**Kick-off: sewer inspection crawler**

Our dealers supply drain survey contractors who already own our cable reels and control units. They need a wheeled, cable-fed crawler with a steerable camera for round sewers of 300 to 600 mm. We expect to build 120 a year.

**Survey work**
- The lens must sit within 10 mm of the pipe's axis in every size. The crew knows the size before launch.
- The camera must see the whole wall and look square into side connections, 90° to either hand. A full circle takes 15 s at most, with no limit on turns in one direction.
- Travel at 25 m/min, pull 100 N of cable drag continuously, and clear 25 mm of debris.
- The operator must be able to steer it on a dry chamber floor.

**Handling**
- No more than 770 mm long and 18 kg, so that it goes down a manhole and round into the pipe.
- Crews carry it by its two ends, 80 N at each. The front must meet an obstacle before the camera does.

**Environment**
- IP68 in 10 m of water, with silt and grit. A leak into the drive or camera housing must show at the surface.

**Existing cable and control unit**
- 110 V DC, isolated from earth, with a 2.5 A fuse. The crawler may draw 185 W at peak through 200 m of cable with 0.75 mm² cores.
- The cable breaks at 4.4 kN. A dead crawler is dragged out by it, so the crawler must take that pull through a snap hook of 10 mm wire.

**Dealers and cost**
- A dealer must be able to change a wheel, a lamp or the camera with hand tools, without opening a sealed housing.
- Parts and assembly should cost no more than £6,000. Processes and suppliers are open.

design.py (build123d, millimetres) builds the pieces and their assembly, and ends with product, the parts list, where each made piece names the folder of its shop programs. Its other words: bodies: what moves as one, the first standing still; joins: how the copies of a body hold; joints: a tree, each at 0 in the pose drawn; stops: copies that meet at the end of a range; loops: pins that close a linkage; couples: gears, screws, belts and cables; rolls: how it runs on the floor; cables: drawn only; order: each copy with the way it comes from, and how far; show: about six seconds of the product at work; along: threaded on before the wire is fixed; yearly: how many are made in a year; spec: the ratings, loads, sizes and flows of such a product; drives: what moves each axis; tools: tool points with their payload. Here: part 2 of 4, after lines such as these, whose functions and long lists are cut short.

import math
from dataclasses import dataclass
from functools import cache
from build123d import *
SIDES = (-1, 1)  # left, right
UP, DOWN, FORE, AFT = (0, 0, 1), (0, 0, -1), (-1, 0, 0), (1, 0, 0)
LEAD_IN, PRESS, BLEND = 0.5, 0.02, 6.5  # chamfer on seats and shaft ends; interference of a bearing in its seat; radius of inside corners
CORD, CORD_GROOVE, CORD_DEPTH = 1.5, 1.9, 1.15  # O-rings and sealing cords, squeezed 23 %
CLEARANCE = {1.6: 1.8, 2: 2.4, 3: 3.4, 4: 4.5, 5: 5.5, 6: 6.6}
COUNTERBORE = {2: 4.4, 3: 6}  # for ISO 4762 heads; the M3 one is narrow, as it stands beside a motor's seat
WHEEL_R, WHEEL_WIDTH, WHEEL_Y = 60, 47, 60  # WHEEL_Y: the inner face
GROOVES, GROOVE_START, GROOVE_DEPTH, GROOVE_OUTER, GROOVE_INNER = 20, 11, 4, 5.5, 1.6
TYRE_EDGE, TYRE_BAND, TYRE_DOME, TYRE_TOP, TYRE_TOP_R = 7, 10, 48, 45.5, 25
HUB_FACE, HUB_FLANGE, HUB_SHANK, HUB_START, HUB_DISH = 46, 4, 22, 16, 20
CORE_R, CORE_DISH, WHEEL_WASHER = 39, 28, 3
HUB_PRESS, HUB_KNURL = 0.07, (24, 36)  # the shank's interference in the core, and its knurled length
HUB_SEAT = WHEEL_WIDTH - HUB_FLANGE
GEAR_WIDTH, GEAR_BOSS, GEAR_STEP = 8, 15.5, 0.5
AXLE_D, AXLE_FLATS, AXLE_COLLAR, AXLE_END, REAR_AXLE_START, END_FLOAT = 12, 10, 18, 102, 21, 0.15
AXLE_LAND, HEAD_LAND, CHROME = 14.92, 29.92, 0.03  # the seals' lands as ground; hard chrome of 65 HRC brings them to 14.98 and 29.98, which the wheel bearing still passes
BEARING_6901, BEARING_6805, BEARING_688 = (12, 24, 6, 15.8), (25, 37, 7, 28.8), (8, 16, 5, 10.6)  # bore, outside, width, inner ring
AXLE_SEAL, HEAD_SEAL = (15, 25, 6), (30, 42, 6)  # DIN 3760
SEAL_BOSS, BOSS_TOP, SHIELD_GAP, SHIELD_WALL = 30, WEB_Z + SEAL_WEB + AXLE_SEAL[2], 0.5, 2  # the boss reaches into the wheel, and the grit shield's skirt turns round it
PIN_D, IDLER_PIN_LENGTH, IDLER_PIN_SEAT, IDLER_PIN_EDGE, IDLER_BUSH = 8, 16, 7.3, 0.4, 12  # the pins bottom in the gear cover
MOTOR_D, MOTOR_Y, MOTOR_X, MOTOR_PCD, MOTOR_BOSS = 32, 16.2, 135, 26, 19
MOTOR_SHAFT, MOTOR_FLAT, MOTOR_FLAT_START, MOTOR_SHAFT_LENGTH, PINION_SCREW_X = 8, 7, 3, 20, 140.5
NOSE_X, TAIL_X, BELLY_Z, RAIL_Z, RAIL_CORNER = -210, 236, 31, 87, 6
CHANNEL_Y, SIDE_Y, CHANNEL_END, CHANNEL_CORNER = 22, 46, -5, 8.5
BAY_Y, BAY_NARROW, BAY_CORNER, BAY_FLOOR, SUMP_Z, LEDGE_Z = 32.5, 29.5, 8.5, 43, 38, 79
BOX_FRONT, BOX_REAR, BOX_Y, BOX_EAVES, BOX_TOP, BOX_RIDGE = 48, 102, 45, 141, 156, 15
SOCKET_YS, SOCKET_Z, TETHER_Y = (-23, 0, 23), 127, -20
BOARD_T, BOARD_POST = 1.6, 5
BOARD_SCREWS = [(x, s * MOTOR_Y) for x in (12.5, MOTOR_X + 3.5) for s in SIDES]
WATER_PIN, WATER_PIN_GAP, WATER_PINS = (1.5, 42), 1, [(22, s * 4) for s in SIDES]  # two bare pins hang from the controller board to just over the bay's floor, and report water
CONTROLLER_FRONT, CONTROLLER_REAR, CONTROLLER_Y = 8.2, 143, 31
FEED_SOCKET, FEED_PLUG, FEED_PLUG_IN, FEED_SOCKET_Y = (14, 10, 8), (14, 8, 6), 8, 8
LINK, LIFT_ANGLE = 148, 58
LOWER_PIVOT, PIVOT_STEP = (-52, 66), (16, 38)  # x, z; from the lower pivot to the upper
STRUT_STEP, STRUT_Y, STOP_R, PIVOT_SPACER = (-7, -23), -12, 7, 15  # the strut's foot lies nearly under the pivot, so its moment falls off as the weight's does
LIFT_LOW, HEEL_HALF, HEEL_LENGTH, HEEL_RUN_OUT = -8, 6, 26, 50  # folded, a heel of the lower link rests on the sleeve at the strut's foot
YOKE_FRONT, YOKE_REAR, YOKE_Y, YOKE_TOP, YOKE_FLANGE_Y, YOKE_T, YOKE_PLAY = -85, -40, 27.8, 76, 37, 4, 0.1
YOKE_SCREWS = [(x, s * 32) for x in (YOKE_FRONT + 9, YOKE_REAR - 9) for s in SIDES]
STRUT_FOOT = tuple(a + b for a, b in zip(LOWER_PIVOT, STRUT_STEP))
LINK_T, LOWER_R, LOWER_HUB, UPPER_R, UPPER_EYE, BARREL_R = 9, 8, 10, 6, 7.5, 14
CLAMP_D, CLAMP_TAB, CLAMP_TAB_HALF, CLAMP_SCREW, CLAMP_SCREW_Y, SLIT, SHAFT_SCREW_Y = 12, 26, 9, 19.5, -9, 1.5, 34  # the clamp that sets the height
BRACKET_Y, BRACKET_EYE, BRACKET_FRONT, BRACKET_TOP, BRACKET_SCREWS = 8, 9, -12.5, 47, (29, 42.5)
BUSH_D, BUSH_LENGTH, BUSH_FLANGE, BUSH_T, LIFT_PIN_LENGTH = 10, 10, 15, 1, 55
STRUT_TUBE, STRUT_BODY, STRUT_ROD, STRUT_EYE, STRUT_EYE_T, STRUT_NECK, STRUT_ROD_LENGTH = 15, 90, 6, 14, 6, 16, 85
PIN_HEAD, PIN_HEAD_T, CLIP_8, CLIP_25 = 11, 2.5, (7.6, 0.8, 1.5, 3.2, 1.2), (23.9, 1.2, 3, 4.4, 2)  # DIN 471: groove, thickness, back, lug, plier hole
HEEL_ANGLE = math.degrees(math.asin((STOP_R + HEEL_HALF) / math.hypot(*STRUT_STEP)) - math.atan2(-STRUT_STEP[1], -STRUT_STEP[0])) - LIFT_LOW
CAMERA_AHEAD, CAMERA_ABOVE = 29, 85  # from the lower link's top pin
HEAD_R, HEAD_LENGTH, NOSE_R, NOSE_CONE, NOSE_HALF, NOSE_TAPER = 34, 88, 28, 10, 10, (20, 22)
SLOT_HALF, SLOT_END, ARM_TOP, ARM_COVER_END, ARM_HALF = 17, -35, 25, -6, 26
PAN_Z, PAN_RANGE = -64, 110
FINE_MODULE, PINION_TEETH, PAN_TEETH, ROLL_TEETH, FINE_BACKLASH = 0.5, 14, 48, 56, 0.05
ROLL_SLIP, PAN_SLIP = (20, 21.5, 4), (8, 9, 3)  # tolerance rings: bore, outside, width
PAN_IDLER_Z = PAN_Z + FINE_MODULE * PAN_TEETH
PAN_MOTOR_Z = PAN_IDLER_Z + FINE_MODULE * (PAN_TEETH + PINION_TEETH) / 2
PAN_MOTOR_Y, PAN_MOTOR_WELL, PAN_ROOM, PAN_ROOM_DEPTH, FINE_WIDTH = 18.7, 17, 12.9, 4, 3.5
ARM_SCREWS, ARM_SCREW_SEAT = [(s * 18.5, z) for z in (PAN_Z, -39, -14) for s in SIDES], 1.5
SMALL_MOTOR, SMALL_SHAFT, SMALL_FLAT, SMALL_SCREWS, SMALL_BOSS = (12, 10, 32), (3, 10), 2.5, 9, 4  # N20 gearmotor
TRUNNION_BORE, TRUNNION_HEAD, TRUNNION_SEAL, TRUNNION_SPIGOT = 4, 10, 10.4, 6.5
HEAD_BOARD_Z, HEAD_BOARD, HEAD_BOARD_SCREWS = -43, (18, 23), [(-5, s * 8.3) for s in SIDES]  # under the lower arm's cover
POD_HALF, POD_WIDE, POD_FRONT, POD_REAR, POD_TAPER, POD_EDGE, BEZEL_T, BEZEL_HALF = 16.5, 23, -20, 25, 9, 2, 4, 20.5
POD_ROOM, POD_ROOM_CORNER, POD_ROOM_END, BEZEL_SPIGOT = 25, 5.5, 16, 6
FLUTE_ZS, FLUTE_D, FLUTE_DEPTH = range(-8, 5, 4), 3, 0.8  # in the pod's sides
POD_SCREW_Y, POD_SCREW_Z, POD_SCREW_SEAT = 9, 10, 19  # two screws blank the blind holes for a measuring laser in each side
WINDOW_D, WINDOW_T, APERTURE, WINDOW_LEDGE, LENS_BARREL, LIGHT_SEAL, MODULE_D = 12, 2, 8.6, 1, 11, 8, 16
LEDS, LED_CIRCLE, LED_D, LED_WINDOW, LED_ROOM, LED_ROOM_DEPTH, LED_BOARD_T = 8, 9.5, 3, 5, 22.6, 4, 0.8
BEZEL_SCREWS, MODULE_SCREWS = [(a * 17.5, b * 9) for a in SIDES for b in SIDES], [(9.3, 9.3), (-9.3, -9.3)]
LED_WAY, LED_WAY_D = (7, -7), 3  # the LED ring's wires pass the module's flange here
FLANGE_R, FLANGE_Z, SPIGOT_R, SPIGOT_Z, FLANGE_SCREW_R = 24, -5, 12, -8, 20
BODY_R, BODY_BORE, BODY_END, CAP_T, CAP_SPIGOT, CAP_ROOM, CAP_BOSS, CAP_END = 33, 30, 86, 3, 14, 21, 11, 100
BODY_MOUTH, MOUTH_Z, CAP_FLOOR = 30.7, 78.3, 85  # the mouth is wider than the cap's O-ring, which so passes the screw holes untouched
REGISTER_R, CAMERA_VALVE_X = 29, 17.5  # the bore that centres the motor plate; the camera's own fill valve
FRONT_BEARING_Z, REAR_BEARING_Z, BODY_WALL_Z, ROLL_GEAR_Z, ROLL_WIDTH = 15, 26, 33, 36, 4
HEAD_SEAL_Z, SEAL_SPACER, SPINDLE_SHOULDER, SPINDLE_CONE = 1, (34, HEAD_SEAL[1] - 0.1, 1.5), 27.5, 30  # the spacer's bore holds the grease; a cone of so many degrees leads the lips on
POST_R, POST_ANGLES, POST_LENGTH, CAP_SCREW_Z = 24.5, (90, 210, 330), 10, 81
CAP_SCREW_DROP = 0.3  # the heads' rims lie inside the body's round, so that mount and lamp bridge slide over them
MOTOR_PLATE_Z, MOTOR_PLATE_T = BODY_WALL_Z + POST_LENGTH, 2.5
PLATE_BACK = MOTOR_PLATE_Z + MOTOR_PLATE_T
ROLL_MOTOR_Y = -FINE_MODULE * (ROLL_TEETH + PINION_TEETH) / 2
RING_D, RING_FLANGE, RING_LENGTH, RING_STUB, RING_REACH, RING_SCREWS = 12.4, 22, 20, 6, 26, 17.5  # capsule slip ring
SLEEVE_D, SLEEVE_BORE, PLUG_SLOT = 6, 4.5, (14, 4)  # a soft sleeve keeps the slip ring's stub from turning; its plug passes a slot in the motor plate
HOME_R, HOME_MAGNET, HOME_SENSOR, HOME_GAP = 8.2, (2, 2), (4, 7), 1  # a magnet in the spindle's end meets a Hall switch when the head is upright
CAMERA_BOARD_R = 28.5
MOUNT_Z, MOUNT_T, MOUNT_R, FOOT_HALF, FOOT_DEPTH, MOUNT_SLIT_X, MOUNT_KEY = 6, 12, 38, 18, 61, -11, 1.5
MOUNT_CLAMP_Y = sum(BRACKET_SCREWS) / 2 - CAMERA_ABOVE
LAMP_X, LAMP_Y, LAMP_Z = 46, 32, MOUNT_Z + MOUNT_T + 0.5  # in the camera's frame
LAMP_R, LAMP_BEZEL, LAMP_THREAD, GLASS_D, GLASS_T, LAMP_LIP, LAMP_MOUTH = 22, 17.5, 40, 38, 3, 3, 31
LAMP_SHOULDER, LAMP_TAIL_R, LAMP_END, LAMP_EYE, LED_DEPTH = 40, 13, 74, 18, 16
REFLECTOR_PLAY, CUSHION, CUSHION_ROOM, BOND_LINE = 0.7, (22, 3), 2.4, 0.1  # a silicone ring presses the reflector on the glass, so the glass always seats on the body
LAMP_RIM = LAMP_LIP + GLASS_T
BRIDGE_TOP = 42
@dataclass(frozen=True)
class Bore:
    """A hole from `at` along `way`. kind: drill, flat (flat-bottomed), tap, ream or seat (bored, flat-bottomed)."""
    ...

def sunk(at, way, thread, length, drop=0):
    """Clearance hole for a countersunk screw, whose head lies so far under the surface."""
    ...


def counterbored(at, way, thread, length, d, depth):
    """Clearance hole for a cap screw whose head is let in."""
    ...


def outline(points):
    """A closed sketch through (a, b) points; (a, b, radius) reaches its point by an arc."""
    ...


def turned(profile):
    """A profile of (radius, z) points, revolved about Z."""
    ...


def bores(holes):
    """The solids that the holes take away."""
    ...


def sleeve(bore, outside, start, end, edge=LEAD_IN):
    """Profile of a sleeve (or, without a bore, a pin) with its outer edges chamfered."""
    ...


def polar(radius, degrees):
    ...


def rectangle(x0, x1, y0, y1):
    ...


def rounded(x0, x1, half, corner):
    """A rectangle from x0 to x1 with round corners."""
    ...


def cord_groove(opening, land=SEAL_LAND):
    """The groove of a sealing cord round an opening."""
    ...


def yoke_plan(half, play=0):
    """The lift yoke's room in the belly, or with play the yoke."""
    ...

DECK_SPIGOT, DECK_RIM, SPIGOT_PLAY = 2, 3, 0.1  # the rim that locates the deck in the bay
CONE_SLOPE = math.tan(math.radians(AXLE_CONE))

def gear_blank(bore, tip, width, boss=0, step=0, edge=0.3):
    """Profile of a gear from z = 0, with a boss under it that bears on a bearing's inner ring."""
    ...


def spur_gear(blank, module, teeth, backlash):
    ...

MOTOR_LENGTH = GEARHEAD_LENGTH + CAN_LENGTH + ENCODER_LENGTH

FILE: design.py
def d_shaft(d, flat, inside, length, flat_start):
    with BuildPart() as shaft:
        add(turned(sleeve(0, d, -inside, length, 0.2)))
        with Locations((0, flat - d / 2, flat_start)):
            Box(d, d, length, align=(Align.CENTER, Align.MIN, Align.MIN), mode=Mode.SUBTRACT)
    return shaft.part


def make_drive_motor_shaft():
    return d_shaft(MOTOR_SHAFT, MOTOR_FLAT, 9.95, MOTOR_SHAFT_LENGTH, MOTOR_FLAT_START)


# ---------------------------------------------------------------- wheels: Z runs outward from the inner face

CORE_OUTSIDE = [(CORE_R, 0), (CORE_R, TYRE_BAND), (HUB_FACE / 2, HUB_SEAT, -2 * TYRE_DOME)]
CORE_INSIDE = [(HUB_SHANK / 2, HUB_SEAT - LEAD_IN), (HUB_SHANK / 2, HUB_START), (CORE_DISH - 6, HUB_START), (CORE_DISH, 0)]
CORE_PROFILE = [CORE_INSIDE[-1], *CORE_OUTSIDE, (HUB_SHANK / 2 + LEAD_IN, HUB_SEAT), *CORE_INSIDE[:-1]]
HUB_CONE_END = HUB_START + 0.02 + (AXLE_LAND - AXLE_FLATS) / 2 / CONE_SLOPE  # the hub's mouth seats on the axle's cone, and leads its flats in
HUB_PROFILE = [(AXLE_FLATS / 2, HUB_CONE_END), (AXLE_LAND / 2, HUB_START + 0.02), (HUB_SHANK / 2 - LEAD_IN, HUB_START + 0.02), (HUB_SHANK / 2 + HUB_PRESS / 2, HUB_START + 2), (HUB_SHANK / 2 + HUB_PRESS / 2, HUB_SEAT), (HUB_FACE / 2 - 0.1, HUB_SEAT),
               (HUB_FACE / 2 - 0.1, WHEEL_WIDTH - 1), (HUB_FACE / 2 - 1.1, WHEEL_WIDTH), (HUB_DISH / 2 + 1, WHEEL_WIDTH), (HUB_DISH / 2, WHEEL_WIDTH - 1), (HUB_DISH / 2, HUB_SEAT), (AXLE_FLATS / 2, HUB_SEAT)]
SHIELD_BORE, SHIELD_CUP, SHIELD_FLOOR = AXLE_LAND / 2 - 0.03, SEAL_BOSS / 2 + SHIELD_GAP, SIDE_Y + BOSS_TOP + SHIELD_GAP - WHEEL_Y
SHIELD_PROFILE = [(SHIELD_BORE, SHIELD_FLOOR + LEAD_IN), (SHIELD_BORE + LEAD_IN, SHIELD_FLOOR), (SHIELD_CUP, SHIELD_FLOOR), (SHIELD_CUP, LEAD_IN), (SHIELD_CUP + LEAD_IN, 0),
                  (SHIELD_CUP + SHIELD_WALL, 0), (SHIELD_CUP + SHIELD_WALL, HUB_START - 2), (SHIELD_CUP, HUB_START), (SHIELD_BORE, HUB_START)]


def make_wheel_core():
    return turned(CORE_PROFILE)


def hub_bore():
    with BuildSketch() as sketch:
        Circle(AXLE_D / 2 + 0.03)
        Rectangle(2 * AXLE_D, AXLE_FLATS + 0.06, mode=Mode.INTERSECT)
    return sketch.sketch


def make_hub():
    with BuildPart() as hub:
        add(turned(HUB_PROFILE))
        extrude(hub_bore(), WHEEL_WIDTH, mode=Mode.SUBTRACT)
    return hub.part


def make_grit_shield():
    """A cup that turns with the wheel. With the cover's boss it makes a labyrinth, packed with grease, that keeps silt off the outer seal."""
    return turned(SHIELD_PROFILE)


def tyre_grooves():
    """Twenty grooves that taper and run out toward the hub."""
    floor = [(0, GROOVE_START), (WHEEL_R - GROOVE_DEPTH - 0.5, GROOVE_START), (TYRE_TOP_R + 1, TYRE_TOP - 0.5, -TYRE_DOME - 6), (TYRE_TOP_R + 1, WHEEL_WIDTH), (0, WHEEL_WIDTH)]
    with BuildPart() as grooves:
        with BuildSketch(Plane.XY.offset(GROOVE_START)), PolarLocations(0, GROOVES, 180 / GROOVES):
            Polygon((TYRE_TOP_R + 2, -GROOVE_INNER / 2), (WHEEL_R + 1, -GROOVE_OUTER / 2), (WHEEL_R + 1, GROOVE_OUTER / 2), (TYRE_TOP_R + 2, GROOVE_INNER / 2), align=None)
        extrude(amount=WHEEL_WIDTH - GROOVE_START)
        add(turned(floor), mode=Mode.SUBTRACT)
    return grooves.part


TYRE_OUTSIDE = [(WHEEL_R - TYRE_EDGE, 0), (WHEEL_R, TYRE_EDGE, -TYRE_EDGE), (WHEEL_R, TYRE_BAND), (TYRE_TOP_R, TYRE_TOP, -TYRE_DOME), (HUB_FACE / 2, TYRE_TOP), (HUB_FACE / 2, HUB_SEAT)]


def make_tyre():
    """Its tread is moulded with corundum grit, for wet pipes."""
    with BuildPart() as tyre:
        add(turned([(CORE_R, 0), *TYRE_OUTSIDE, (CORE_R, TYRE_BAND, 2 * TYRE_DOME)]))
        add(tyre_grooves(), mode=Mode.SUBTRACT)
    return tyre.part


# ---------------------------------------------------------------- lift: a link's X runs from its lower pivot to its top, Z across the crawler

LINK_IN = BRACKET_Y + BUSH_T  # a link's inner face
LOWER_HALF, BARREL_HALF = CHANNEL_Y - BUSH_T - 0.1, CHANNEL_Y - 0.3
LOWER_LEFT = PIVOT_SPACER - LOWER_HALF  # on this side the hub stops short, and the gas spring's rod passes a thin spacer
LOWER_LINK_HOLES = [Bore("ream", (0, 0, LOWER_HALF), DOWN, BUSH_D, LOWER_HALF - LOWER_LEFT, True), Bore("ream", (LINK, 0, LINK_IN + LINK_T), DOWN, BUSH_D, LINK_T, True)]
UPPER_LINK_HOLES = [Bore("ream", (0, 0, -BARREL_HALF), UP, CLAMP_D, 2 * BARREL_HALF, True), Bore("ream", (LINK, 0, -LINK_IN - LINK_T), UP, BUSH_D, LINK_T, True),
                    *[h for s in SIDES for h in (Bore("drill", (CLAMP_TAB_HALF, CLAMP_SCREW, s * CLAMP_SCREW_Y), FORE, CLEARANCE[5], CLAMP_TAB_HALF, True),
                                                 Bore("tap", (-CLAMP_TAB_HALF, CLAMP_SCREW, s * CLAMP_SCREW_Y), AFT, 5, CLAMP_TAB_HALF, True))]]  # either screw alone would slip if the gas spring failed


YOKE_HOLES = [*[Bore("ream", (x, YOKE_PLAY - YOKE_Y, z), (0, 1, 0), PIN_D - 0.02, 2 * YOKE_Y, True, PIN_D + 0.6) for x, z in (LOWER_PIVOT, STRUT_FOOT)],
              *[sunk((x, y, BELLY_Z), UP, 3, YOKE_T) for x, y in YOKE_SCREWS]]


def yoke_gap():
    return rounded(YOKE_FRONT - CHANNEL_Y, YOKE_REAR + CHANNEL_Y, CHANNEL_Y, CHANNEL_Y / 2)


def make_lift_yoke():
    """Carries the feet of lower link and gas spring, and comes out through the belly with them."""
    with BuildPart() as yoke:
        extrude(Plane.XY.offset(BELLY_Z) * yoke_plan(YOKE_FLANGE_Y, YOKE_PLAY), YOKE_T)
        extrude(Plane.XY.offset(BELLY_Z) * yoke_plan(YOKE_Y, YOKE_PLAY), YOKE_TOP - BELLY_Z - LEAD_IN)
        extrude(Plane.XY.offset(BELLY_Z + YOKE_T) * yoke_gap(), YOKE_TOP, mode=Mode.SUBTRACT)
        add(bores(YOKE_HOLES), mode=Mode.SUBTRACT)
    return yoke.part


def lower_arm():
    root = polar(HEEL_HALF, HEEL_ANGLE - 90)
    tip = tuple(a + b for a, b in zip(root, polar(HEEL_LENGTH, HEEL_ANGLE)))
    with BuildSketch() as arm:
        Circle(LOWER_HUB)
        with Locations((LINK / 2, 0)):
            SlotCenterToCenter(LINK, 2 * LOWER_R)
        Polygon(root, tip, (HEEL_RUN_OUT, -LOWER_R), (0, 0), align=None)
        fillet([v for v in arm.vertices() if abs(v.Y) > 1 and (0 < v.X < LOWER_HUB or abs(v.X - HEEL_RUN_OUT) < 0.01)], 2 * BLEND)
        fillet(arm.vertices().sort_by(Axis.Y)[0], HEEL_HALF)
    return arm.sketch


def make_lower_link():
    with BuildPart() as link:
        extrude(Plane.XY.offset(LINK_IN) * lower_arm(), LINK_T)
        with Locations((0, 0, LOWER_LEFT)):
            Cylinder(LOWER_HUB, LOWER_HALF - LOWER_LEFT, align=(Align.CENTER, Align.CENTER, Align.MIN))
        add(bores(LOWER_LINK_HOLES), mode=Mode.SUBTRACT)
    return link.part


def clamp_barrel():
    with BuildSketch() as barrel:
        Circle(BARREL_R)
        Rectangle(2 * CLAMP_TAB_HALF, CLAMP_TAB, align=(Align.CENTER, Align.MIN))
        fillet(barrel.vertices().group_by(Axis.Y)[-1], 2)
        fillet([v for v in barrel.vertices() if 1 < v.Y < BARREL_R], BLEND)
    return barrel.sketch


def upper_arm():
    with BuildSketch() as arm:
        add(clamp_barrel())
        Rectangle(LINK, 2 * UPPER_R, align=(Align.MIN, Align.CENTER))
        with Locations((LINK, 0)):
            Circle(UPPER_EYE)
        fillet([v for v in arm.vertices() if v.X > 0 and abs(abs(v.Y) - UPPER_R) < 0.01], BLEND)
    return arm.sketch


def make_upper_link():
    with BuildPart() as link:
        extrude(Plane.XY.offset(-LINK_IN) * upper_arm(), -LINK_T)
        extrude(clamp_barrel(), LINK_IN + LINK_T, both=True)
        Cylinder(BARREL_R, 2 * BARREL_HALF)
        Box(SLIT, CLAMP_TAB, 2 * BARREL_HALF, align=(Align.CENTER, Align.MIN, Align.CENTER), mode=Mode.SUBTRACT)
        add(bores(UPPER_LINK_HOLES), mode=Mode.SUBTRACT)
    return link.part


BRACKET_HOLES = [*[Bore("ream", (x, y, BRACKET_Y), DOWN, PIN_D, 2 * BRACKET_Y, True, PIN_D + 0.6) for x, y in ((0, 0), PIVOT_STEP)],
                 *[Bore("tap", (BRACKET_FRONT, y, 0), AFT, 4, 12.2) for y in BRACKET_SCREWS]]


def bracket_side():
    eye, (x, y) = BRACKET_EYE, PIVOT_STEP
    with BuildSketch() as side:
        Polygon((-eye, -eye), (eye, -eye), (eye, y - 14), (x + eye, y - 8), (x + eye, BRACKET_TOP), (BRACKET_FRONT, BRACKET_TOP), (BRACKET_FRONT, 22), (-eye, 16), align=None)
        fillet([v for v in side.vertices() if v.X > BRACKET_FRONT], 7)
    return side.sketch


def make_lift_bracket():
    """Joins the links' tops and carries the camera mount. The lower link's pin is the origin."""
    with BuildPart() as bracket:
        extrude(bracket_side(), BRACKET_Y, both=True)
        add(bores(BRACKET_HOLES), mode=Mode.SUBTRACT)
    return bracket.part


CENTRE_HOLE = 3  # for the tailstock
CLAMP_SHAFT_PROFILE = [(0, -SIDE_Y - 2), (7, -SIDE_Y - 2), (7.5, -SIDE_Y - 1.5), (7.5, -SIDE_Y), (CLAMP_D / 2 - 0.015, -SIDE_Y), (CLAMP_D / 2 - 0.015, SIDE_Y - LEAD_IN), (CLAMP_D / 2 - LEAD_IN, SIDE_Y),
                       (CENTRE_HOLE / 2, SIDE_Y), (0, SIDE_Y - CENTRE_HOLE / 2)]
SHAFT_FLAT, SHAFT_FLAT_LENGTH = 5, 10


def make_clamp_shaft():
    with BuildPart() as shaft:
        add(turned(CLAMP_SHAFT_PROFILE))
        with Locations(*[(0, SHAFT_FLAT, s * SHAFT_SCREW_Y) for s in SIDES]):
            Box(CLAMP_D, 2, SHAFT_FLAT_LENGTH, align=(Align.CENTER, Align.MIN, Align.CENTER), mode=Mode.SUBTRACT)
    return shaft.part


def pin_profile(grip):
    """A headed pin with a circlip groove; the head bears at z = 0."""
    r, root, head = PIN_D / 2 - 0.02, CLIP_8[0] / 2, PIN_HEAD / 2
    return [(0, -PIN_HEAD_T), (head - 1, -PIN_HEAD_T), (head, 1 - PIN_HEAD_T), (head, 0), (r, 0), (r, grip), (root, grip), (root, grip + 0.9), (r, grip + 0.9), (r, grip + 2), (r - LEAD_IN, grip + 2.5), (0, grip + 2.5)]


STRUT_PIN_Y, LINK_PIN_Y = STRUT_Y - STRUT_EYE_T / 2 - 0.1, -LINK_IN - LINK_T - 0.1
STRUT_PIN_GRIP, LINK_PIN_GRIP = LINK_IN + LINK_T + 0.1 - STRUT_PIN_Y, BRACKET_Y + 0.1 - LINK_PIN_Y
STOP_PROFILE = sleeve(PIN_D + 0.1, 2 * STOP_R, STRUT_Y + STRUT_EYE_T / 2 + 0.2, CHANNEL_Y - 0.1)
SPACER_PROFILE = sleeve(PIN_D + 0.1, STRUT_EYE, 0.1 - CHANNEL_Y, STRUT_Y - STRUT_EYE_T / 2 - 0.2)


def make_strut_pin():
    return turned(pin_profile(STRUT_PIN_GRIP))


def make_link_pin():
    return turned(pin_profile(LINK_PIN_GRIP))


def make_stop_sleeve():
    return turned(STOP_PROFILE)


def make_strut_spacer():
    return turned(SPACER_PROFILE)


def strut_end(d, length):
    """An eye about Z at the origin, with a tube or rod along +X."""
    with BuildPart() as end:
        Cylinder(STRUT_EYE / 2, STRUT_EYE_T)
        Box(STRUT_NECK, 0.7 * STRUT_EYE, STRUT_EYE_T, align=(Align.MIN, Align.CENTER, Align.CENTER))
        add(Plane.YZ * turned(sleeve(0, d, STRUT_NECK, STRUT_NECK + length, d / 10)))
        Cylinder(PIN_D / 2 + 0.05, STRUT_EYE_T, mode=Mode.SUBTRACT)
    return end.part


def make_gas_spring_tube():
    with BuildPart() as tube:
        add(strut_end(STRUT_TUBE, STRUT_BODY))
        add(bores([Bore("flat", (STRUT_NECK + STRUT_BODY, 0, 0), FORE, STRUT_ROD + 0.1, STRUT_BODY - 4)]), mode=Mode.SUBTRACT)
    return tube.part


def make_gas_spring_rod():
    return strut_end(STRUT_ROD, STRUT_ROD_LENGTH)


# ---------------------------------------------------------------- camera mount and lamps

MOUNT_HOLES = [Bore("seat", (0, 0, MOUNT_Z), UP, 2 * BODY_R + 0.04, MOUNT_T, True, 2 * BODY_R + 0.04 + 2 * LEAD_IN),
               *[h for y in BRACKET_SCREWS for h in counterbored((0, y - CAMERA_ABOVE, MOUNT_Z), UP, 4, MOUNT_T - MOUNT_KEY, 7.5, 4.5)],
               Bore("drill", (-FOOT_HALF, MOUNT_CLAMP_Y, MOUNT_Z + MOUNT_T / 2), AFT, CLEARANCE[4], FOOT_HALF + MOUNT_SLIT_X, True),
               Bore("tap", (MOUNT_SLIT_X, MOUNT_CLAMP_Y, MOUNT_Z + MOUNT_T / 2), AFT, 4, 10.2)]


def mount_face():
    with BuildSketch() as face:
        Circle(MOUNT_R)
        Rectangle(2 * FOOT_HALF, FOOT_DEPTH, align=(Align.CENTER, Align.MAX))
        fillet([v for v in face.vertices() if -MOUNT_R < v.Y < -1], BLEND)
        fillet(face.vertices().group_by(Axis.Y)[0], 2)
    return face.sketch


def mount_slot():
    """Locates the mount on the bracket."""
    return Rot(0, 0, -90) * rounded(BODY_R / 2, FOOT_DEPTH + 2 * BLEND, BRACKET_Y + 0.05, BLEND)


def make_camera_mount():
    with BuildPart() as mount:
        extrude(Plane.XY.offset(MOUNT_Z) * mount_face(), MOUNT_T)
        extrude(Plane.XY.offset(MOUNT_Z + MOUNT_T) * mount_slot(), -MOUNT_KEY, mode=Mode.SUBTRACT)
        with Locations((MOUNT_SLIT_X, 0, MOUNT_Z)):
            Box(SLIT, FOOT_DEPTH, MOUNT_T, align=(Align.CENTER, Align.MAX, Align.MIN), mode=Mode.SUBTRACT)
        add(bores(MOUNT_HOLES), mode=Mode.SUBTRACT)
    return mount.part


BRIDGE_SCREWS = [(0, BRIDGE_TOP, BODY_R), *[(s * LAMP_X, LAMP_Y + LAMP_EYE, LAMP_Y + LAMP_TAIL_R) for s in SIDES]]  # x, outside, what the tip bears on
BRIDGE_HOLES = [Bore("seat", (0, 0, 0), UP, 2 * BODY_R + 0.06, MOUNT_T, True, 2 * BODY_R + 0.06 + 2 * LEAD_IN),
                *[Bore("seat", (s * LAMP_X, LAMP_Y, 0), UP, 2 * LAMP_TAIL_R + 0.06, MOUNT_T, True, 2 * LAMP_TAIL_R + 0.06 + 2 * LEAD_IN) for s in SIDES],
                *[Bore("tap", (x, top, MOUNT_T / 2), (0, -1, 0), 4, top - tip + 0.5, True) for x, top, tip in BRIDGE_SCREWS]]


def bridge_face():
    with BuildSketch() as face:
        Circle(MOUNT_R)
        with Locations(*[(s * LAMP_X, LAMP_Y) for s in SIDES]):
            Circle(LAMP_EYE)
        Polygon((-LAMP_X, BRIDGE_TOP), (-LAMP_X, LAMP_Y - 14), (-BODY_R, -14), (BODY_R, -14), (LAMP_X, LAMP_Y - 14), (LAMP_X, BRIDGE_TOP), align=None)
        fillet([v for v in face.vertices() if abs(v.Y - BRIDGE_TOP) < 0.01 or (-14 < v.Y < LAMP_Y - 14 and abs(v.Y) > 0.01)], BLEND)
    return face.sketch


def make_lamp_bridge():
    with BuildPart() as bridge:
        extrude(bridge_face(), MOUNT_T)
        add(bores(BRIDGE_HOLES), mode=Mode.SUBTRACT)
    return bridge.part


LED_Z = LAMP_RIM + LED_DEPTH
LAMP_FLOOR, REFLECTOR_END, CUSHION_Z = LED_Z + BOARD_T + BOND_LINE, LED_Z - REFLECTOR_PLAY, LED_Z - CUSHION_ROOM
LAMP_THREAD_PITCH, LAMP_GLAND_DEPTH, BEZEL_THREAD_START = 1, 9, 8.5
LAMP_RELIEF, BEZEL_RELIEF = (15, 18, LAMP_THREAD - 1.6), (5.5, LAMP_THREAD + 0.4)  # from, to, diameter; from, diameter
LAMP_BODY_PROFILE = [(LAMP_MOUTH / 2 + 2, LAMP_RIM), (LAMP_THREAD / 2 - 0.7, LAMP_RIM), (LAMP_THREAD / 2, LAMP_RIM + 0.7), (LAMP_THREAD / 2, LAMP_RELIEF[0]), *[(LAMP_RELIEF[2] / 2, z) for z in LAMP_RELIEF[:2]],
                     (LAMP_R - 1, LAMP_RELIEF[1]), (LAMP_R - 1, 24), (16, LAMP_SHOULDER - 2), (16, LAMP_SHOULDER), (LAMP_TAIL_R, LAMP_SHOULDER), (LAMP_TAIL_R, LAMP_END - 8), (LAMP_TAIL_R - 2, LAMP_END - 6), (LAMP_TAIL_R - 2, LAMP_END),
                     (6, LAMP_END), (6, LAMP_END - LAMP_GLAND_DEPTH), (5.25, LAMP_END - LAMP_GLAND_DEPTH), (5.25, LAMP_FLOOR), (LAMP_MOUTH / 2 + 0.05, LAMP_FLOOR), (LAMP_MOUTH / 2 + 0.05, LAMP_RIM + CORD_DEPTH), (LAMP_MOUTH / 2 + 2, LAMP_RIM + CORD_DEPTH)]
LAMP_BEZEL_PROFILE = [(LAMP_MOUTH / 2 + 2, 0), (LAMP_R - 1.5, 0), (LAMP_R, 1.5), (LAMP_R, LAMP_BEZEL - LEAD_IN), (LAMP_R - LEAD_IN, LAMP_BEZEL), (LAMP_THREAD / 2, LAMP_BEZEL), (LAMP_THREAD / 2, BEZEL_THREAD_START),
                      (BEZEL_RELIEF[1] / 2, BEZEL_THREAD_START), (BEZEL_RELIEF[1] / 2, BEZEL_RELIEF[0]), (GLASS_D / 2 + 0.15, BEZEL_RELIEF[0]), (GLASS_D / 2 + 0.15, LAMP_LIP), (LAMP_MOUTH / 2, LAMP_LIP), (LAMP_MOUTH / 2, 2)]
REFLECTOR_PROFILE = [(LAMP_MOUTH / 2, LAMP_RIM), (LAMP_MOUTH / 2, CUSHION_Z - LEAD_IN), (LAMP_MOUTH / 2 - LEAD_IN, CUSHION_Z), (CUSHION[0] / 2, CUSHION_Z), (CUSHION[0] / 2, REFLECTOR_END),
                     (8.5, REFLECTOR_END), (8.5, REFLECTOR_END - 1), (LAMP_MOUTH / 2 - 1, LAMP_RIM, -45)]


def make_lamp_body():
    return turned(LAMP_BODY_PROFILE)


def make_lamp_bezel():
    return turned(LAMP_BEZEL_PROFILE)


def make_reflector():
    return turned(REFLECTOR_PROFILE)


def make_lamp_led():
    """Three LEDs on an aluminium board; the lead is soldered through its middle."""
    with BuildPart() as board:
        add(turned(sleeve(3, LAMP_MOUTH - 1, LED_Z, LED_Z + BOARD_T, 0.1)))
        with Locations((0, 0, LED_Z)), PolarLocations(4.8, 3):
            Cylinder(2.2, 2.5, align=(Align.CENTER, Align.CENTER, Align.MAX))
    return board.part


# ---------------------------------------------------------------- camera body

POSTS = [polar(POST_R, a) for a in POST_ANGLES]
CAP_SCREW_WAYS = [(*polar(1, a), 0) for a in POST_ANGLES]
SEAT_R = (BEARING_6805[1] - PRESS) / 2
SPACER_Z = HEAD_SEAL_Z + HEAD_SEAL[2]
SEALS_END = SPACER_Z + SEAL_SPACER[2] + HEAD_SEAL[2]
BODY_PROFILE = [(HEAD_SEAL[1] / 2 + LEAD_IN, 0.5), (HEAD_R - LEAD_IN, 0.5), (HEAD_R, 1), (HEAD_R, MOUNT_Z), (BODY_R, MOUNT_Z), (BODY_R, BODY_END - LEAD_IN), (BODY_R - LEAD_IN, BODY_END),
                (BODY_MOUTH + LEAD_IN, BODY_END), (BODY_MOUTH, BODY_END - LEAD_IN), (BODY_MOUTH, MOUTH_Z), (BODY_BORE, MOUTH_Z - 2),
                (BODY_BORE, PLATE_BACK + 2), (REGISTER_R, PLATE_BACK), (REGISTER_R, BODY_WALL_Z), (SEAT_R + LEAD_IN, BODY_WALL_Z), (SEAT_R, BODY_WALL_Z - LEAD_IN),
                (SEAT_R, REAR_BEARING_Z), (17, REAR_BEARING_Z), (17, FRONT_BEARING_Z + BEARING_6805[2]), (SEAT_R, FRONT_BEARING_Z + BEARING_6805[2]),
                (SEAT_R, SEALS_END + LEAD_IN), (SEAT_R + LEAD_IN, SEALS_END), (HEAD_SEAL[1] / 2, SEALS_END), (HEAD_SEAL[1] / 2, HEAD_SEAL_Z)]
BODY_HOLES = [*[Bore("tap", (x, y, BODY_WALL_Z), DOWN, 3, 7) for x, y in POSTS],
              *[sunk((BODY_R * x, BODY_R * y, CAP_SCREW_Z), (-x, -y, 0), 3, BODY_R - BODY_MOUTH + 0.2, CAP_SCREW_DROP) for x, y, _ in CAP_SCREW_WAYS]]
CAP_START, CAP_SEAL_Z, CAP_R, CAP_STEP_R = BODY_END - CAP_SPIGOT, BODY_END - CAP_SPIGOT + 2, BODY_BORE - 0.03, BODY_MOUTH - 0.05
CAP_PROFILE = [(CAP_ROOM + 4, CAP_START), (CAP_R - LEAD_IN, CAP_START), (CAP_R, CAP_START + LEAD_IN), (CAP_R, CAP_SEAL_Z), (BODY_BORE - CORD_DEPTH, CAP_SEAL_Z), (BODY_BORE - CORD_DEPTH, CAP_SEAL_Z + 2), (CAP_R, CAP_SEAL_Z + 2),
               (CAP_R, MOUTH_Z - 0.5), (CAP_STEP_R, MOUTH_Z + 0.2), (CAP_STEP_R, BODY_END), (BODY_R, BODY_END), (BODY_R, BODY_END + 1), (BODY_R - 2, BODY_END + CAP_T), (CAP_BOSS, BODY_END + CAP_T), (CAP_BOSS, CAP_END - 1), (CAP_BOSS - 1, CAP_END),
               (6, CAP_END), (6, CAP_FLOOR), (CAP_ROOM, CAP_FLOOR), (CAP_ROOM, CAP_SCREW_Z - 3), (CAP_ROOM + 4, CAP_SCREW_Z - 3)]
CAP_HOLES = [*[Bore("tap", (CAP_STEP_R * x, CAP_STEP_R * y, CAP_SCREW_Z), (-x, -y, 0), 3, 6.8) for x, y, _ in CAP_SCREW_WAYS],
             Bore("tap", (CAMERA_VALVE_X, 0, BODY_END + CAP_T), DOWN, 5, BODY_END + CAP_T - CAP_FLOOR, True)]


def make_camera_body():
    with BuildPart() as body:
        add(turned(BODY_PROFILE))
        add(bores(BODY_HOLES), mode=Mode.SUBTRACT)
    return body.part


SEAL_SPACER_PROFILE = [(SEAL_SPACER[0] / 2, 0), (SEAL_SPACER[1] / 2, 0), *sleeve(*SEAL_SPACER[:2], 0, SEAL_SPACER[2])[3:]]  # its leading edge is chamfered


def make_seal_spacer():
    return turned(SEAL_SPACER_PROFILE)


def make_rear_cap():
    with BuildPart() as cap:
        add(turned(CAP_PROFILE))
        add(bores(CAP_HOLES), mode=Mode.SUBTRACT)
    return cap.part


FLANGE_SCREWS = [polar(FLANGE_SCREW_R, a) for a in (45, 135, 225, 315)]
SPINDLE_END, SPINDLE_BORE = ROLL_GEAR_Z + ROLL_WIDTH, RING_D + 0.2
HEAD_LAND_END = FRONT_BEARING_Z - round((HEAD_LAND - SPINDLE_SHOULDER) / 2 / math.tan(math.radians(SPINDLE_CONE)), 1)
SPINDLE_PROFILE = [(SPINDLE_BORE / 2, SPIGOT_Z), (SPIGOT_R - LEAD_IN, SPIGOT_Z), (SPIGOT_R - 0.02, SPIGOT_Z + LEAD_IN), (SPIGOT_R - 0.02, FLANGE_Z), (FLANGE_R - 0.1, FLANGE_Z), (FLANGE_R - 0.1, -0.5),
                   (HEAD_LAND / 2, -0.5), (HEAD_LAND / 2, HEAD_LAND_END), (SPINDLE_SHOULDER / 2, FRONT_BEARING_Z), (BEARING_6805[0] / 2, FRONT_BEARING_Z), (BEARING_6805[0] / 2, BODY_WALL_Z),
                   (CLIP_25[0] / 2, BODY_WALL_Z), (CLIP_25[0] / 2, BODY_WALL_Z + 1.3), (BEARING_6805[0] / 2, BODY_WALL_Z + 1.3), (BEARING_6805[0] / 2, ROLL_GEAR_Z - 0.3), (BEARING_6805[0] / 2 - 0.3, ROLL_GEAR_Z),
                   (ROLL_SLIP[0] / 2, ROLL_GEAR_Z), (ROLL_SLIP[0] / 2, SPINDLE_END - LEAD_IN), (ROLL_SLIP[0] / 2 - LEAD_IN, SPINDLE_END), (SPINDLE_BORE / 2, SPINDLE_END)]
SPINDLE_HOLES = [*[sunk((x, y, -0.5), DOWN, 3, -0.5 - FLANGE_Z) for x, y in FLANGE_SCREWS],
                 *[Bore("tap", (s * RING_SCREWS / 2, 0, SPIGOT_Z), UP, 2, 3.8) for s in SIDES],
                 Bore("drill", (0, HOME_R, SPINDLE_END), DOWN, HOME_MAGNET[0] + 0.05, HOME_MAGNET[1])]


def make_spindle():
    with BuildPart() as spindle:
        add(turned(SPINDLE_PROFILE))
        add(bores(SPINDLE_HOLES), mode=Mode.SUBTRACT)
    return spindle.part


def fine_tip(teeth):
    return FINE_MODULE * (teeth + 2) / 2


ROLL_GEAR_BLANK = gear_blank(ROLL_SLIP[1], fine_tip(ROLL_TEETH), ROLL_WIDTH)
PAN_GEAR_BLANK = gear_blank(PAN_SLIP[1], fine_tip(PAN_TEETH), FINE_WIDTH, BEARING_688[3], GEAR_STEP)
PAN_IDLER_BLANK = gear_blank(3.03, fine_tip(PAN_TEETH), FINE_WIDTH, 6, GEAR_STEP)
PINION_BLANK = gear_blank(2 * SMALL_FLAT - SMALL_SHAFT[0], fine_tip(PINION_TEETH), FINE_WIDTH, edge=0.7)  # with the broach's pilot hole


def make_roll_gear():
    return spur_gear(ROLL_GEAR_BLANK, FINE_MODULE, ROLL_TEETH, FINE_BACKLASH)

def make_pan_gear():
    return spur_gear(PAN_GEAR_BLANK, FINE_MODULE, PAN_TEETH, FINE_BACKLASH)


def make_pan_idler():
    return spur_gear(PAN_IDLER_BLANK, FINE_MODULE, PAN_TEETH, FINE_BACKLASH)


def pinion_bore():
    """A slip fit on the N20 gearmotor's D shaft."""
    d = SMALL_SHAFT[0]
    with BuildSketch() as bore:
        Circle(d / 2 + 0.015)
        with Locations((0, SMALL_FLAT - d / 2 + 0.02)):
            Rectangle(2 * d, d, align=(Align.CENTER, Align.MIN), mode=Mode.SUBTRACT)
    return bore.sketch


def make_head_pinion():
    """It slides on by hand, and the flat takes the torque. A retaining compound of medium strength keeps it in place, and lets go when warmed."""
    with BuildPart() as pinion:
        add(spur_gear(PINION_BLANK, FINE_MODULE, PINION_TEETH, FINE_BACKLASH))
        extrude(pinion_bore(), FINE_WIDTH, mode=Mode.SUBTRACT)
    return pinion.part


MOTOR_PLATE_R = REGISTER_R - 0.02
MOTOR_PLATE_HOLES = [Bore(kind, (x, y, MOTOR_PLATE_T), DOWN, d, MOTOR_PLATE_T, True) for kind, x, y, d in (
    ("ream", 0, ROLL_MOTOR_Y, SMALL_BOSS + 0.02), ("drill", 0, 0, SLEEVE_D - 0.1), ("tap", 0, HOME_R, HOME_SENSOR[0]), ("drill", 0, -25, 3),  # the last lets water through to the camera board's sensor
    *[("drill", x, y, CLEARANCE[3]) for x, y in POSTS], *[("drill", s * SMALL_SCREWS / 2, ROLL_MOTOR_Y, CLEARANCE[1.6]) for s in SIDES])]


def plug_slot():
    with BuildSketch() as slot:
        SlotOverall(*PLUG_SLOT)
    return slot.sketch


def make_motor_plate():
    """Its rim in the body's bore and the motor's boss in a reamed hole hold the gears' distance. It lifts off over the slip ring's lead."""
    with BuildPart() as plate:
        Cylinder(MOTOR_PLATE_R, MOTOR_PLATE_T, align=(Align.CENTER, Align.CENTER, Align.MIN))
        extrude(plug_slot(), MOTOR_PLATE_T, mode=Mode.SUBTRACT)
        add(bores(MOTOR_PLATE_HOLES), mode=Mode.SUBTRACT)
    return plate.part


def make_head_motor():
    wide, thick, long = SMALL_MOTOR
    with BuildPart() as motor:
        Box(wide, thick, 9, align=(Align.CENTER, Align.CENTER, Align.MAX))
        with BuildSketch(Plane.XY.offset(-9)):
            Circle(wide / 2)
            Rectangle(wide, thick, mode=Mode.INTERSECT)
        extrude(amount=9 - long)
        Cylinder(SMALL_BOSS / 2, 0.8, align=(Align.CENTER, Align.CENTER, Align.MIN))
        add(bores([Bore("flat", (0, 0, 0.8), DOWN, SMALL_SHAFT[0] + 0.06, 5), *[Bore("flat", (s * SMALL_SCREWS / 2, 0, 0), DOWN, 1.6, 2) for s in SIDES]]), mode=Mode.SUBTRACT)
    return motor.part


def make_head_motor_shaft():
    return d_shaft(SMALL_SHAFT[0], SMALL_FLAT, 4.15, SMALL_SHAFT[1], 2)


def make_slip_ring_stator():
    """The flanged case. It is screwed into the spindle's front and turns with the head, so the head is wired before it is closed."""
    with BuildPart() as stator:
        add(turned([(0, 2), (RING_FLANGE / 2, 2), (RING_FLANGE / 2, 0), (RING_D / 2, 0), (RING_D / 2, -RING_LENGTH), (RING_STUB / 2 + 0.03, -RING_LENGTH), (RING_STUB / 2 + 0.03, -4), (0, -4)]))
        add(bores([Bore("drill", (s * RING_SCREWS / 2, 0, 2), DOWN, 2.2, 2, True) for s in SIDES]), mode=Mode.SUBTRACT)
    return stator.part


def make_slip_ring_rotor():
    return turned(sleeve(0, RING_STUB, -RING_REACH, -4.05, 0.2))


def make_wire_sleeve():
    """Stretched over the slip ring's stub at z = 0, and gripped by the motor plate: a coupling that takes up any offset."""
    stub, wall, end = RING_STUB / 2 - PRESS, (SLEEVE_D - SLEEVE_BORE) / 2, PLATE_BACK + 3 - SPIGOT_Z - RING_REACH
    inside = [(stub, -5), (stub, 0), (SLEEVE_BORE / 2, 3), (SLEEVE_BORE / 2, end)]
    return turned([*inside, *[(r + wall, z) for r, z in inside[::-1]]])


def make_camera_board():
    with BuildPart() as board:
        with BuildSketch():
            Circle(CAMERA_BOARD_R)
            SlotCenterPoint((0, ROLL_MOTOR_Y / 2), (0, 0), LEAD_NOTCH, mode=Mode.SUBTRACT)  # the leads of slip ring and Hall switch are laid in from the edge
            with Locations((0, -CAMERA_BOARD_R)):
                RectangleRounded(SMALL_MOTOR[0] + 3, 2 * (CAMERA_BOARD_R + ROLL_MOTOR_Y + 6), 1.5, mode=Mode.SUBTRACT)
            with Locations(*POSTS):
                Circle(1.6, mode=Mode.SUBTRACT)
        extrude(amount=BOARD_T)
    return board.part


# ---------------------------------------------------------------- camera head

HEAD_OUTSIDE = [(NOSE_R, -HEAD_LENGTH), (HEAD_R, NOSE_CONE - HEAD_LENGTH), (HEAD_R, -1.5), (HEAD_R - 1.5, 0)]
WIRE_WAY_END = PAN_MOTOR_Z + 3
FORK_PROFILE = [(0, -HEAD_LENGTH), *HEAD_OUTSIDE, (FLANGE_R, 0), (FLANGE_R, FLANGE_Z), (SPIGOT_R + CORD_GROOVE, FLANGE_Z), (SPIGOT_R + CORD_GROOVE, FLANGE_Z - CORD_DEPTH),
                (SPIGOT_R, FLANGE_Z - CORD_DEPTH), (SPIGOT_R, WIRE_WAY_END), (0, WIRE_WAY_END)]
PAN_BEARING_Y = ARM_TOP - BEARING_688[2]
SMALL_SCREW_SEAT = PAN_MOTOR_Y + MOTOR_PLATE_T


def arm_holes(s):
    """The holes in the upper (1) or lower (-1) arm."""
    way = (0, -s, 0)
    return [Bore("seat", (0, s * ARM_TOP, PAN_Z), way, BEARING_688[1] - PRESS / 2, BEARING_688[2], sink=BEARING_688[1] + 0.6),
            Bore("flat", (0, s * PAN_BEARING_Y, PAN_Z), way, 13, 0.3), Bore("flat", (0, s * PAN_BEARING_Y, PAN_Z), way, TRUNNION_SEAL, 2.1),
            Bore("drill", (0, s * PAN_BEARING_Y, PAN_Z), way, BEARING_688[0] + 0.2, PAN_BEARING_Y - SLOT_HALF, True),
            *[Bore("tap", (x, s * ARM_TOP, z), way, 2, 5.2) for x, z in ARM_SCREWS]]


FORK_HOLES = [*arm_holes(1), *arm_holes(-1),
              Bore("flat", (0, -ARM_TOP, PAN_MOTOR_Z), (0, 1, 0), PAN_MOTOR_WELL, ARM_TOP + PAN_MOTOR_Y),
              Bore("ream", (0, ARM_TOP, PAN_MOTOR_Z), (0, -1, 0), SMALL_BOSS + 0.02, ARM_TOP - PAN_MOTOR_Y, True),
              *[Bore("tap", (x, -ARM_TOP, HEAD_BOARD_Z + z), (0, 1, 0), 2, 5.2) for z, x in HEAD_BOARD_SCREWS],
              *[h for s in SIDES for h in counterbored((s * SMALL_SCREWS / 2, ARM_TOP, PAN_MOTOR_Z), (0, -1, 0), 1.6, ARM_TOP - PAN_MOTOR_Y, 3.3, ARM_TOP - SMALL_SCREW_SEAT)],
              Bore("ream", (0, ARM_TOP, PAN_IDLER_Z), (0, -1, 0), 2.98, 4.5),
              *[Bore("tap", (x, y, FLANGE_Z), DOWN, 3, 6.5) for x, y in FLANGE_SCREWS]]
ARM_COVER_HOLES = [h for x, z in ARM_SCREWS for h in (Bore("flat", (x, HEAD_R, z), (0, -1, 0), 4.2, HEAD_R - ARM_TOP - ARM_SCREW_SEAT), Bore("drill", (x, ARM_TOP, z), (0, 1, 0), CLEARANCE[2], ARM_SCREW_SEAT, True))]


def arm_plane(y, s=1):
    """Looks at the upper (1) or lower (-1) arm from outside; its x runs along the camera."""
    return Plane((0, s * y, 0), x_dir=UP, z_dir=(0, s, 0))


def arm_flat():
    """The seat of an arm's cover."""
    return rectangle(-HEAD_LENGTH, ARM_COVER_END, -ARM_TOP, ARM_TOP)


def pan_room():
    """The room of the pan gears under an arm's cover."""
    with BuildSketch() as sketch:
        SlotCenterPoint(((PAN_Z + PAN_MOTOR_Z) / 2, 0), (PAN_Z, 0), 2 * PAN_ROOM)
    return sketch.sketch


def head_plan():
    """The head from above: its nose tapers, so that the lens can look sideways."""
    across, along = NOSE_TAPER
    wide, shoulder = NOSE_HALF + 1.25 * across, 1.25 * along - HEAD_LENGTH
    return outline([(-HEAD_LENGTH, -NOSE_HALF), (shoulder, -wide), (0, -wide), (0, wide), (shoulder, wide), (-HEAD_LENGTH, NOSE_HALF)])


def head_skin():
    """The round head with its tapered nose, from which fork and arm covers are cut."""
    with BuildPart() as skin:
        add(turned([(0, -HEAD_LENGTH), *HEAD_OUTSIDE, (0, 0)]))
        extrude(arm_plane(0) * head_plan(), HEAD_R + 1, both=True, mode=Mode.INTERSECT)
    return skin.part


def make_fork():
    with BuildPart() as fork:
        add(head_skin())
        add(turned([(0, 0), *FORK_PROFILE[len(HEAD_OUTSIDE) + 1:]]), mode=Mode.SUBTRACT)
        with Locations((0, 0, SLOT_END)):
            Box(3 * HEAD_R, 2 * SLOT_HALF, HEAD_LENGTH, align=(Align.CENTER, Align.CENTER, Align.MAX), mode=Mode.SUBTRACT)
        for s in SIDES:
            extrude(Plane.XY.offset(SLOT_END) * rectangle(s * ARM_HALF, s * HEAD_R, -ARM_TOP, ARM_TOP), HEAD_LENGTH, dir=DOWN, mode=Mode.SUBTRACT)
            extrude(arm_plane(ARM_TOP, s) * arm_flat(), HEAD_R, dir=(0, s, 0), mode=Mode.SUBTRACT)
            extrude(arm_plane(ARM_TOP, s) * cord_groove(pan_room()), CORD_DEPTH, dir=(0, -s, 0), mode=Mode.SUBTRACT)
        add(bores(FORK_HOLES), mode=Mode.SUBTRACT)
    return fork.part


def make_arm_cover():
    with BuildPart() as cover:
        add(head_skin())
        with Locations((0, ARM_TOP, ARM_COVER_END - 0.1)):
            Box(2 * HEAD_R, HEAD_R, HEAD_LENGTH, align=(Align.CENTER, Align.MIN, Align.MAX), mode=Mode.INTERSECT)
        extrude(arm_plane(ARM_TOP) * pan_room(), PAN_ROOM_DEPTH, mode=Mode.SUBTRACT)
        add(bores(ARM_COVER_HOLES), mode=Mode.SUBTRACT)
    return cover.part


POD_SCREWS = [Bore("tap", (a * POD_SCREW_SEAT, b * POD_SCREW_Y, POD_SCREW_Z), (-a, 0, 0), 2, 3.8) for a in SIDES for b in SIDES]
POD_HOLES = [*[Bore("ream", (0, s * POD_HALF, 0), (0, -s, 0), TRUNNION_SPIGOT - 0.03, POD_HALF - POD_ROOM / 2, True, TRUNNION_SPIGOT + 0.4) for s in SIDES],
             *[Bore("tap", (x, y, POD_FRONT), UP, 2, 5) for x, y in BEZEL_SCREWS], *POD_SCREWS,
             *[Bore("flat", (math.copysign(POD_WIDE, h.at[0]), *h.at[1:]), h.way, 4.2, POD_WIDE - POD_SCREW_SEAT) for h in POD_SCREWS]]
BEZEL_FACE, BEZEL_BACK = POD_FRONT - BEZEL_T, POD_FRONT + BEZEL_SPIGOT
LIGHT_SEAL_Z, LED_ROOM_Z, BEZEL_SCREW_SEAT = BEZEL_FACE + WINDOW_T + WINDOW_LEDGE, BEZEL_BACK - LED_ROOM_DEPTH, 2
LED_PORTS = [polar(LED_CIRCLE, (k + 0.5) * 360 / LEDS) for k in range(LEDS)]
POD_BEZEL_HOLES = [Bore("seat", (0, 0, BEZEL_FACE), UP, WINDOW_D + 0.1, WINDOW_T), Bore("drill", (0, 0, BEZEL_FACE), UP, APERTURE, WINDOW_T + WINDOW_LEDGE, True),
                   Bore("flat", (0, 0, BEZEL_BACK), DOWN, LED_ROOM, LED_ROOM_DEPTH), Bore("flat", (0, 0, LED_ROOM_Z), DOWN, LENS_BARREL + 0.2, LED_ROOM_Z - LIGHT_SEAL_Z),
                   *[h for x, y in LED_PORTS for h in (Bore("flat", (x, y, BEZEL_FACE), UP, LED_WINDOW + 0.1, WINDOW_T), Bore("drill", (x, y, BEZEL_FACE), UP, LED_D + 0.3, LED_ROOM_Z - BEZEL_FACE, True))],
                   *[h for x, y in BEZEL_SCREWS for h in counterbored((x, y, BEZEL_FACE), UP, 2, BEZEL_T, COUNTERBORE[2], BEZEL_SCREW_SEAT)],
                   *[Bore("tap", (x, y, BEZEL_BACK), DOWN, 2, 4.2) for x, y in MODULE_SCREWS]]


def pod_opening(play=0):
    return rounded(play - POD_ROOM / 2, POD_ROOM / 2 - play, POD_ROOM / 2 - play, POD_ROOM_CORNER)


def pod_plan():
    """Round behind, and tapered to the bezel in front."""
    waist, shoulder = POD_REAR - POD_WIDE, POD_FRONT + POD_TAPER
    with BuildSketch() as plan:
        add(outline([(POD_FRONT, -BEZEL_HALF), (shoulder, -POD_WIDE), (waist, -POD_WIDE), (POD_REAR, 0, -POD_WIDE), (waist, POD_WIDE, -POD_WIDE), (shoulder, POD_WIDE), (POD_FRONT, BEZEL_HALF)]))
        fillet([v for v in plan.vertices() if abs(v.X - shoulder) < 0.01], POD_WIDE)
    return plan.sketch


def flute_middles(s):
    """Where the centre of each flute's round lies, in the left (-1) or right (1) side of the pod."""
    waist = POD_REAR - POD_WIDE
    return [(s * (math.sqrt(POD_WIDE**2 - max(z - waist, 0) ** 2) + FLUTE_D / 2 - FLUTE_DEPTH), 0, z) for z in FLUTE_ZS]


def make_pod():
    """The block that pans. Its origin lies on the pan axis."""
    with BuildPart() as pod:
        extrude(arm_plane(0) * pod_plan(), POD_HALF, both=True)
        fillet([e for e in pod.edges() if abs(e.center().Y) > POD_HALF - 0.01 and e.center().Z > POD_FRONT + 0.01], POD_EDGE)
        extrude(Plane.XY.offset(POD_FRONT) * pod_opening(), POD_ROOM_END - POD_FRONT, mode=Mode.SUBTRACT)
        extrude(Plane.XY.offset(POD_FRONT) * cord_groove(pod_opening()), CORD_DEPTH, dir=UP, mode=Mode.SUBTRACT)
        with Locations(*flute_middles(-1), *flute_middles(1)):
            Cylinder(FLUTE_D / 2, 2 * POD_HALF, rotation=(90, 0, 0), mode=Mode.SUBTRACT)
        add(bores(POD_HOLES), mode=Mode.SUBTRACT)
    return pod.part


def bezel_face():
    return rounded(-BEZEL_HALF, BEZEL_HALF, POD_HALF, 4)


def make_pod_bezel():
    with BuildPart() as bezel:
        extrude(Plane.XY.offset(BEZEL_FACE) * bezel_face(), BEZEL_T)
        extrude(Plane.XY.offset(POD_FRONT) * pod_opening(SPIGOT_PLAY), BEZEL_SPIGOT)
        add(bores(POD_BEZEL_HOLES), mode=Mode.SUBTRACT)
    return bezel.part


# Both trunnions are pressed home to a shoulder while the pod is still open and propped inside. To renew their O-rings, the drive trunnion is drawn
# by its thread, and the wire trunnion is pushed out through its hole. The pod's lead is made up in the wire trunnion; its plug passes the pod's hole
TRUNNION_END, TRUNNION_THREAD = ARM_TOP + FINE_WIDTH, Bore("tap", (0, 0, ARM_TOP + FINE_WIDTH), DOWN, 4, 7)
TRUNNION_FOOT = [(TRUNNION_SPIGOT / 2 - 0.3, POD_ROOM / 2), (TRUNNION_SPIGOT / 2, POD_ROOM / 2 + 0.3), (TRUNNION_SPIGOT / 2, POD_HALF), (BEARING_688[0] / 2 - 0.15, POD_HALF), (BEARING_688[0] / 2, POD_HALF + 0.5)]
TRUNNION_PROFILE = [(0, POD_ROOM / 2), *TRUNNION_FOOT, (BEARING_688[0] / 2, TRUNNION_END - 0.3), (BEARING_688[0] / 2 - 0.3, TRUNNION_END), (0, TRUNNION_END)]
WIRE_TRUNNION_PROFILE = [(TRUNNION_BORE / 2, POD_ROOM / 2), *TRUNNION_FOOT, (BEARING_688[0] / 2, ARM_TOP), (TRUNNION_HEAD / 2, ARM_TOP), (TRUNNION_HEAD / 2, ARM_TOP + 1), (TRUNNION_BORE / 2 + 1, ARM_TOP + 1), (TRUNNION_BORE / 2, ARM_TOP)]


def make_drive_trunnion():
    with BuildPart() as trunnion:
        add(turned(TRUNNION_PROFILE))
        add(bores([TRUNNION_THREAD]), mode=Mode.SUBTRACT)
    return trunnion.part


def make_wire_trunnion():
    return turned(WIRE_TRUNNION_PROFILE)


LENS_Z, LED_RING_Z = LIGHT_SEAL_Z + CORD_DEPTH, LED_ROOM_Z + 1  # the barrel's front, and the module's shoulder that carries the LED ring


def make_camera_module():
    barrel, body = LENS_BARREL / 2, MODULE_D / 2
    with BuildPart() as module:
        add(turned([(0, LENS_Z + 1.5), (3.5, LENS_Z, 6), (barrel, LENS_Z), (barrel, LED_RING_Z), (body, LED_RING_Z), (body, POD_ROOM_END - 4), (0, POD_ROOM_END - 4)]))
        extrude(Plane.XY.offset(BEZEL_BACK) * pod_opening(0.3), 1.5)
        add(bores([Bore("drill", (x, y, BEZEL_BACK), UP, d, 1.5, True) for x, y, d in (*[(*at, 2.2) for at in MODULE_SCREWS], (*LED_WAY, LED_WAY_D))]), mode=Mode.SUBTRACT)
    return module.part


def make_led_ring():
    """Each LED stands in its own port, just behind its window."""
    with BuildPart() as leds:
        add(turned(sleeve(LENS_BARREL + 0.4, LED_ROOM - 0.2, LED_RING_Z - LED_BOARD_T, LED_RING_Z, 0.1)))
        with Locations(*LED_PORTS):
            add(turned(sleeve(0, LED_D, BEZEL_FACE + WINDOW_T + 0.3, LED_RING_Z)))
    return leds.part


# ---------------------------------------------------------------- electrics and standard parts

MOTOR_LEADS, LEAD_NOTCH = [(MOTOR_X - MOTOR_LENGTH + 3, s * MOTOR_Y) for s in SIDES], 6
# Where the leads plug into the three boards
MOTOR_PLUGS, POWER_PLUG, TETHER_SIGNAL_PLUG = [(x + 18, y) for x, y in MOTOR_LEADS], (CONTROLLER_REAR - 14.4, 0), (BOX_REAR - 23, 6)
LAMP_PLUGS, CAMERA_PLUG = [(BOX_FRONT + 23, y) for y in SOCKET_YS[::2]], (BOX_FRONT + 23, SOCKET_YS[1])
LEAD_PLUG, RING_PLUG, ROLL_PLUG, HOME_PLUG = (0, 12), (14, 0), (-15, -3), (-8.5, -1)
HEAD_RING_PLUG, HEAD_MOTOR_PLUG, HEAD_POD_PLUG = (5, -4.5), (5, 6.2), (-5, 0)
RING_WAYS = ["+12V", "RING", "VIDEO_P", "VIDEO_N", "GND", "+3V3", "PAN_B", "PAN_A", "PAN_M2", "PAN_M1"]  # in both plugs of the slip ring


def make_controller_board():
    with BuildPart() as board:
        with BuildSketch():
            add(rounded(CONTROLLER_FRONT, CONTROLLER_REAR, CONTROLLER_Y, BAY_CORNER))
            with Locations(*BOARD_SCREWS):
                Circle(1.6, mode=Mode.SUBTRACT)
            with Locations(*WATER_PINS):
                Circle(WATER_PIN[0] / 2 + 0.02, mode=Mode.SUBTRACT)
            for x, y in MOTOR_LEADS:  # the motors' leads are laid in from the edge, with their plugs on
                SlotCenterPoint((x, 2 * y), (x, y), LEAD_NOTCH, mode=Mode.SUBTRACT)
        extrude(amount=BOARD_T)
    return board.part


def make_head_board():
    """Joins the slip ring's lead to those of the pan motor and the pod. Its X runs along the camera."""
    with BuildPart() as board:
        with BuildSketch():
            RectangleRounded(*HEAD_BOARD, 2)
            with Locations(*HEAD_BOARD_SCREWS):
                Circle(1.1, mode=Mode.SUBTRACT)
        extrude(amount=BOARD_T)
    return board.part


def make_feed_plug():
    """It points along +X; two bevelled edges key it."""
    with BuildPart() as plug:
        Box(*FEED_PLUG, align=(Align.MAX, Align.CENTER, Align.CENTER))
        chamfer(plug.edges().filter_by(Axis.X).group_by(Axis.Z)[-1], 1.5)
    return plug.part
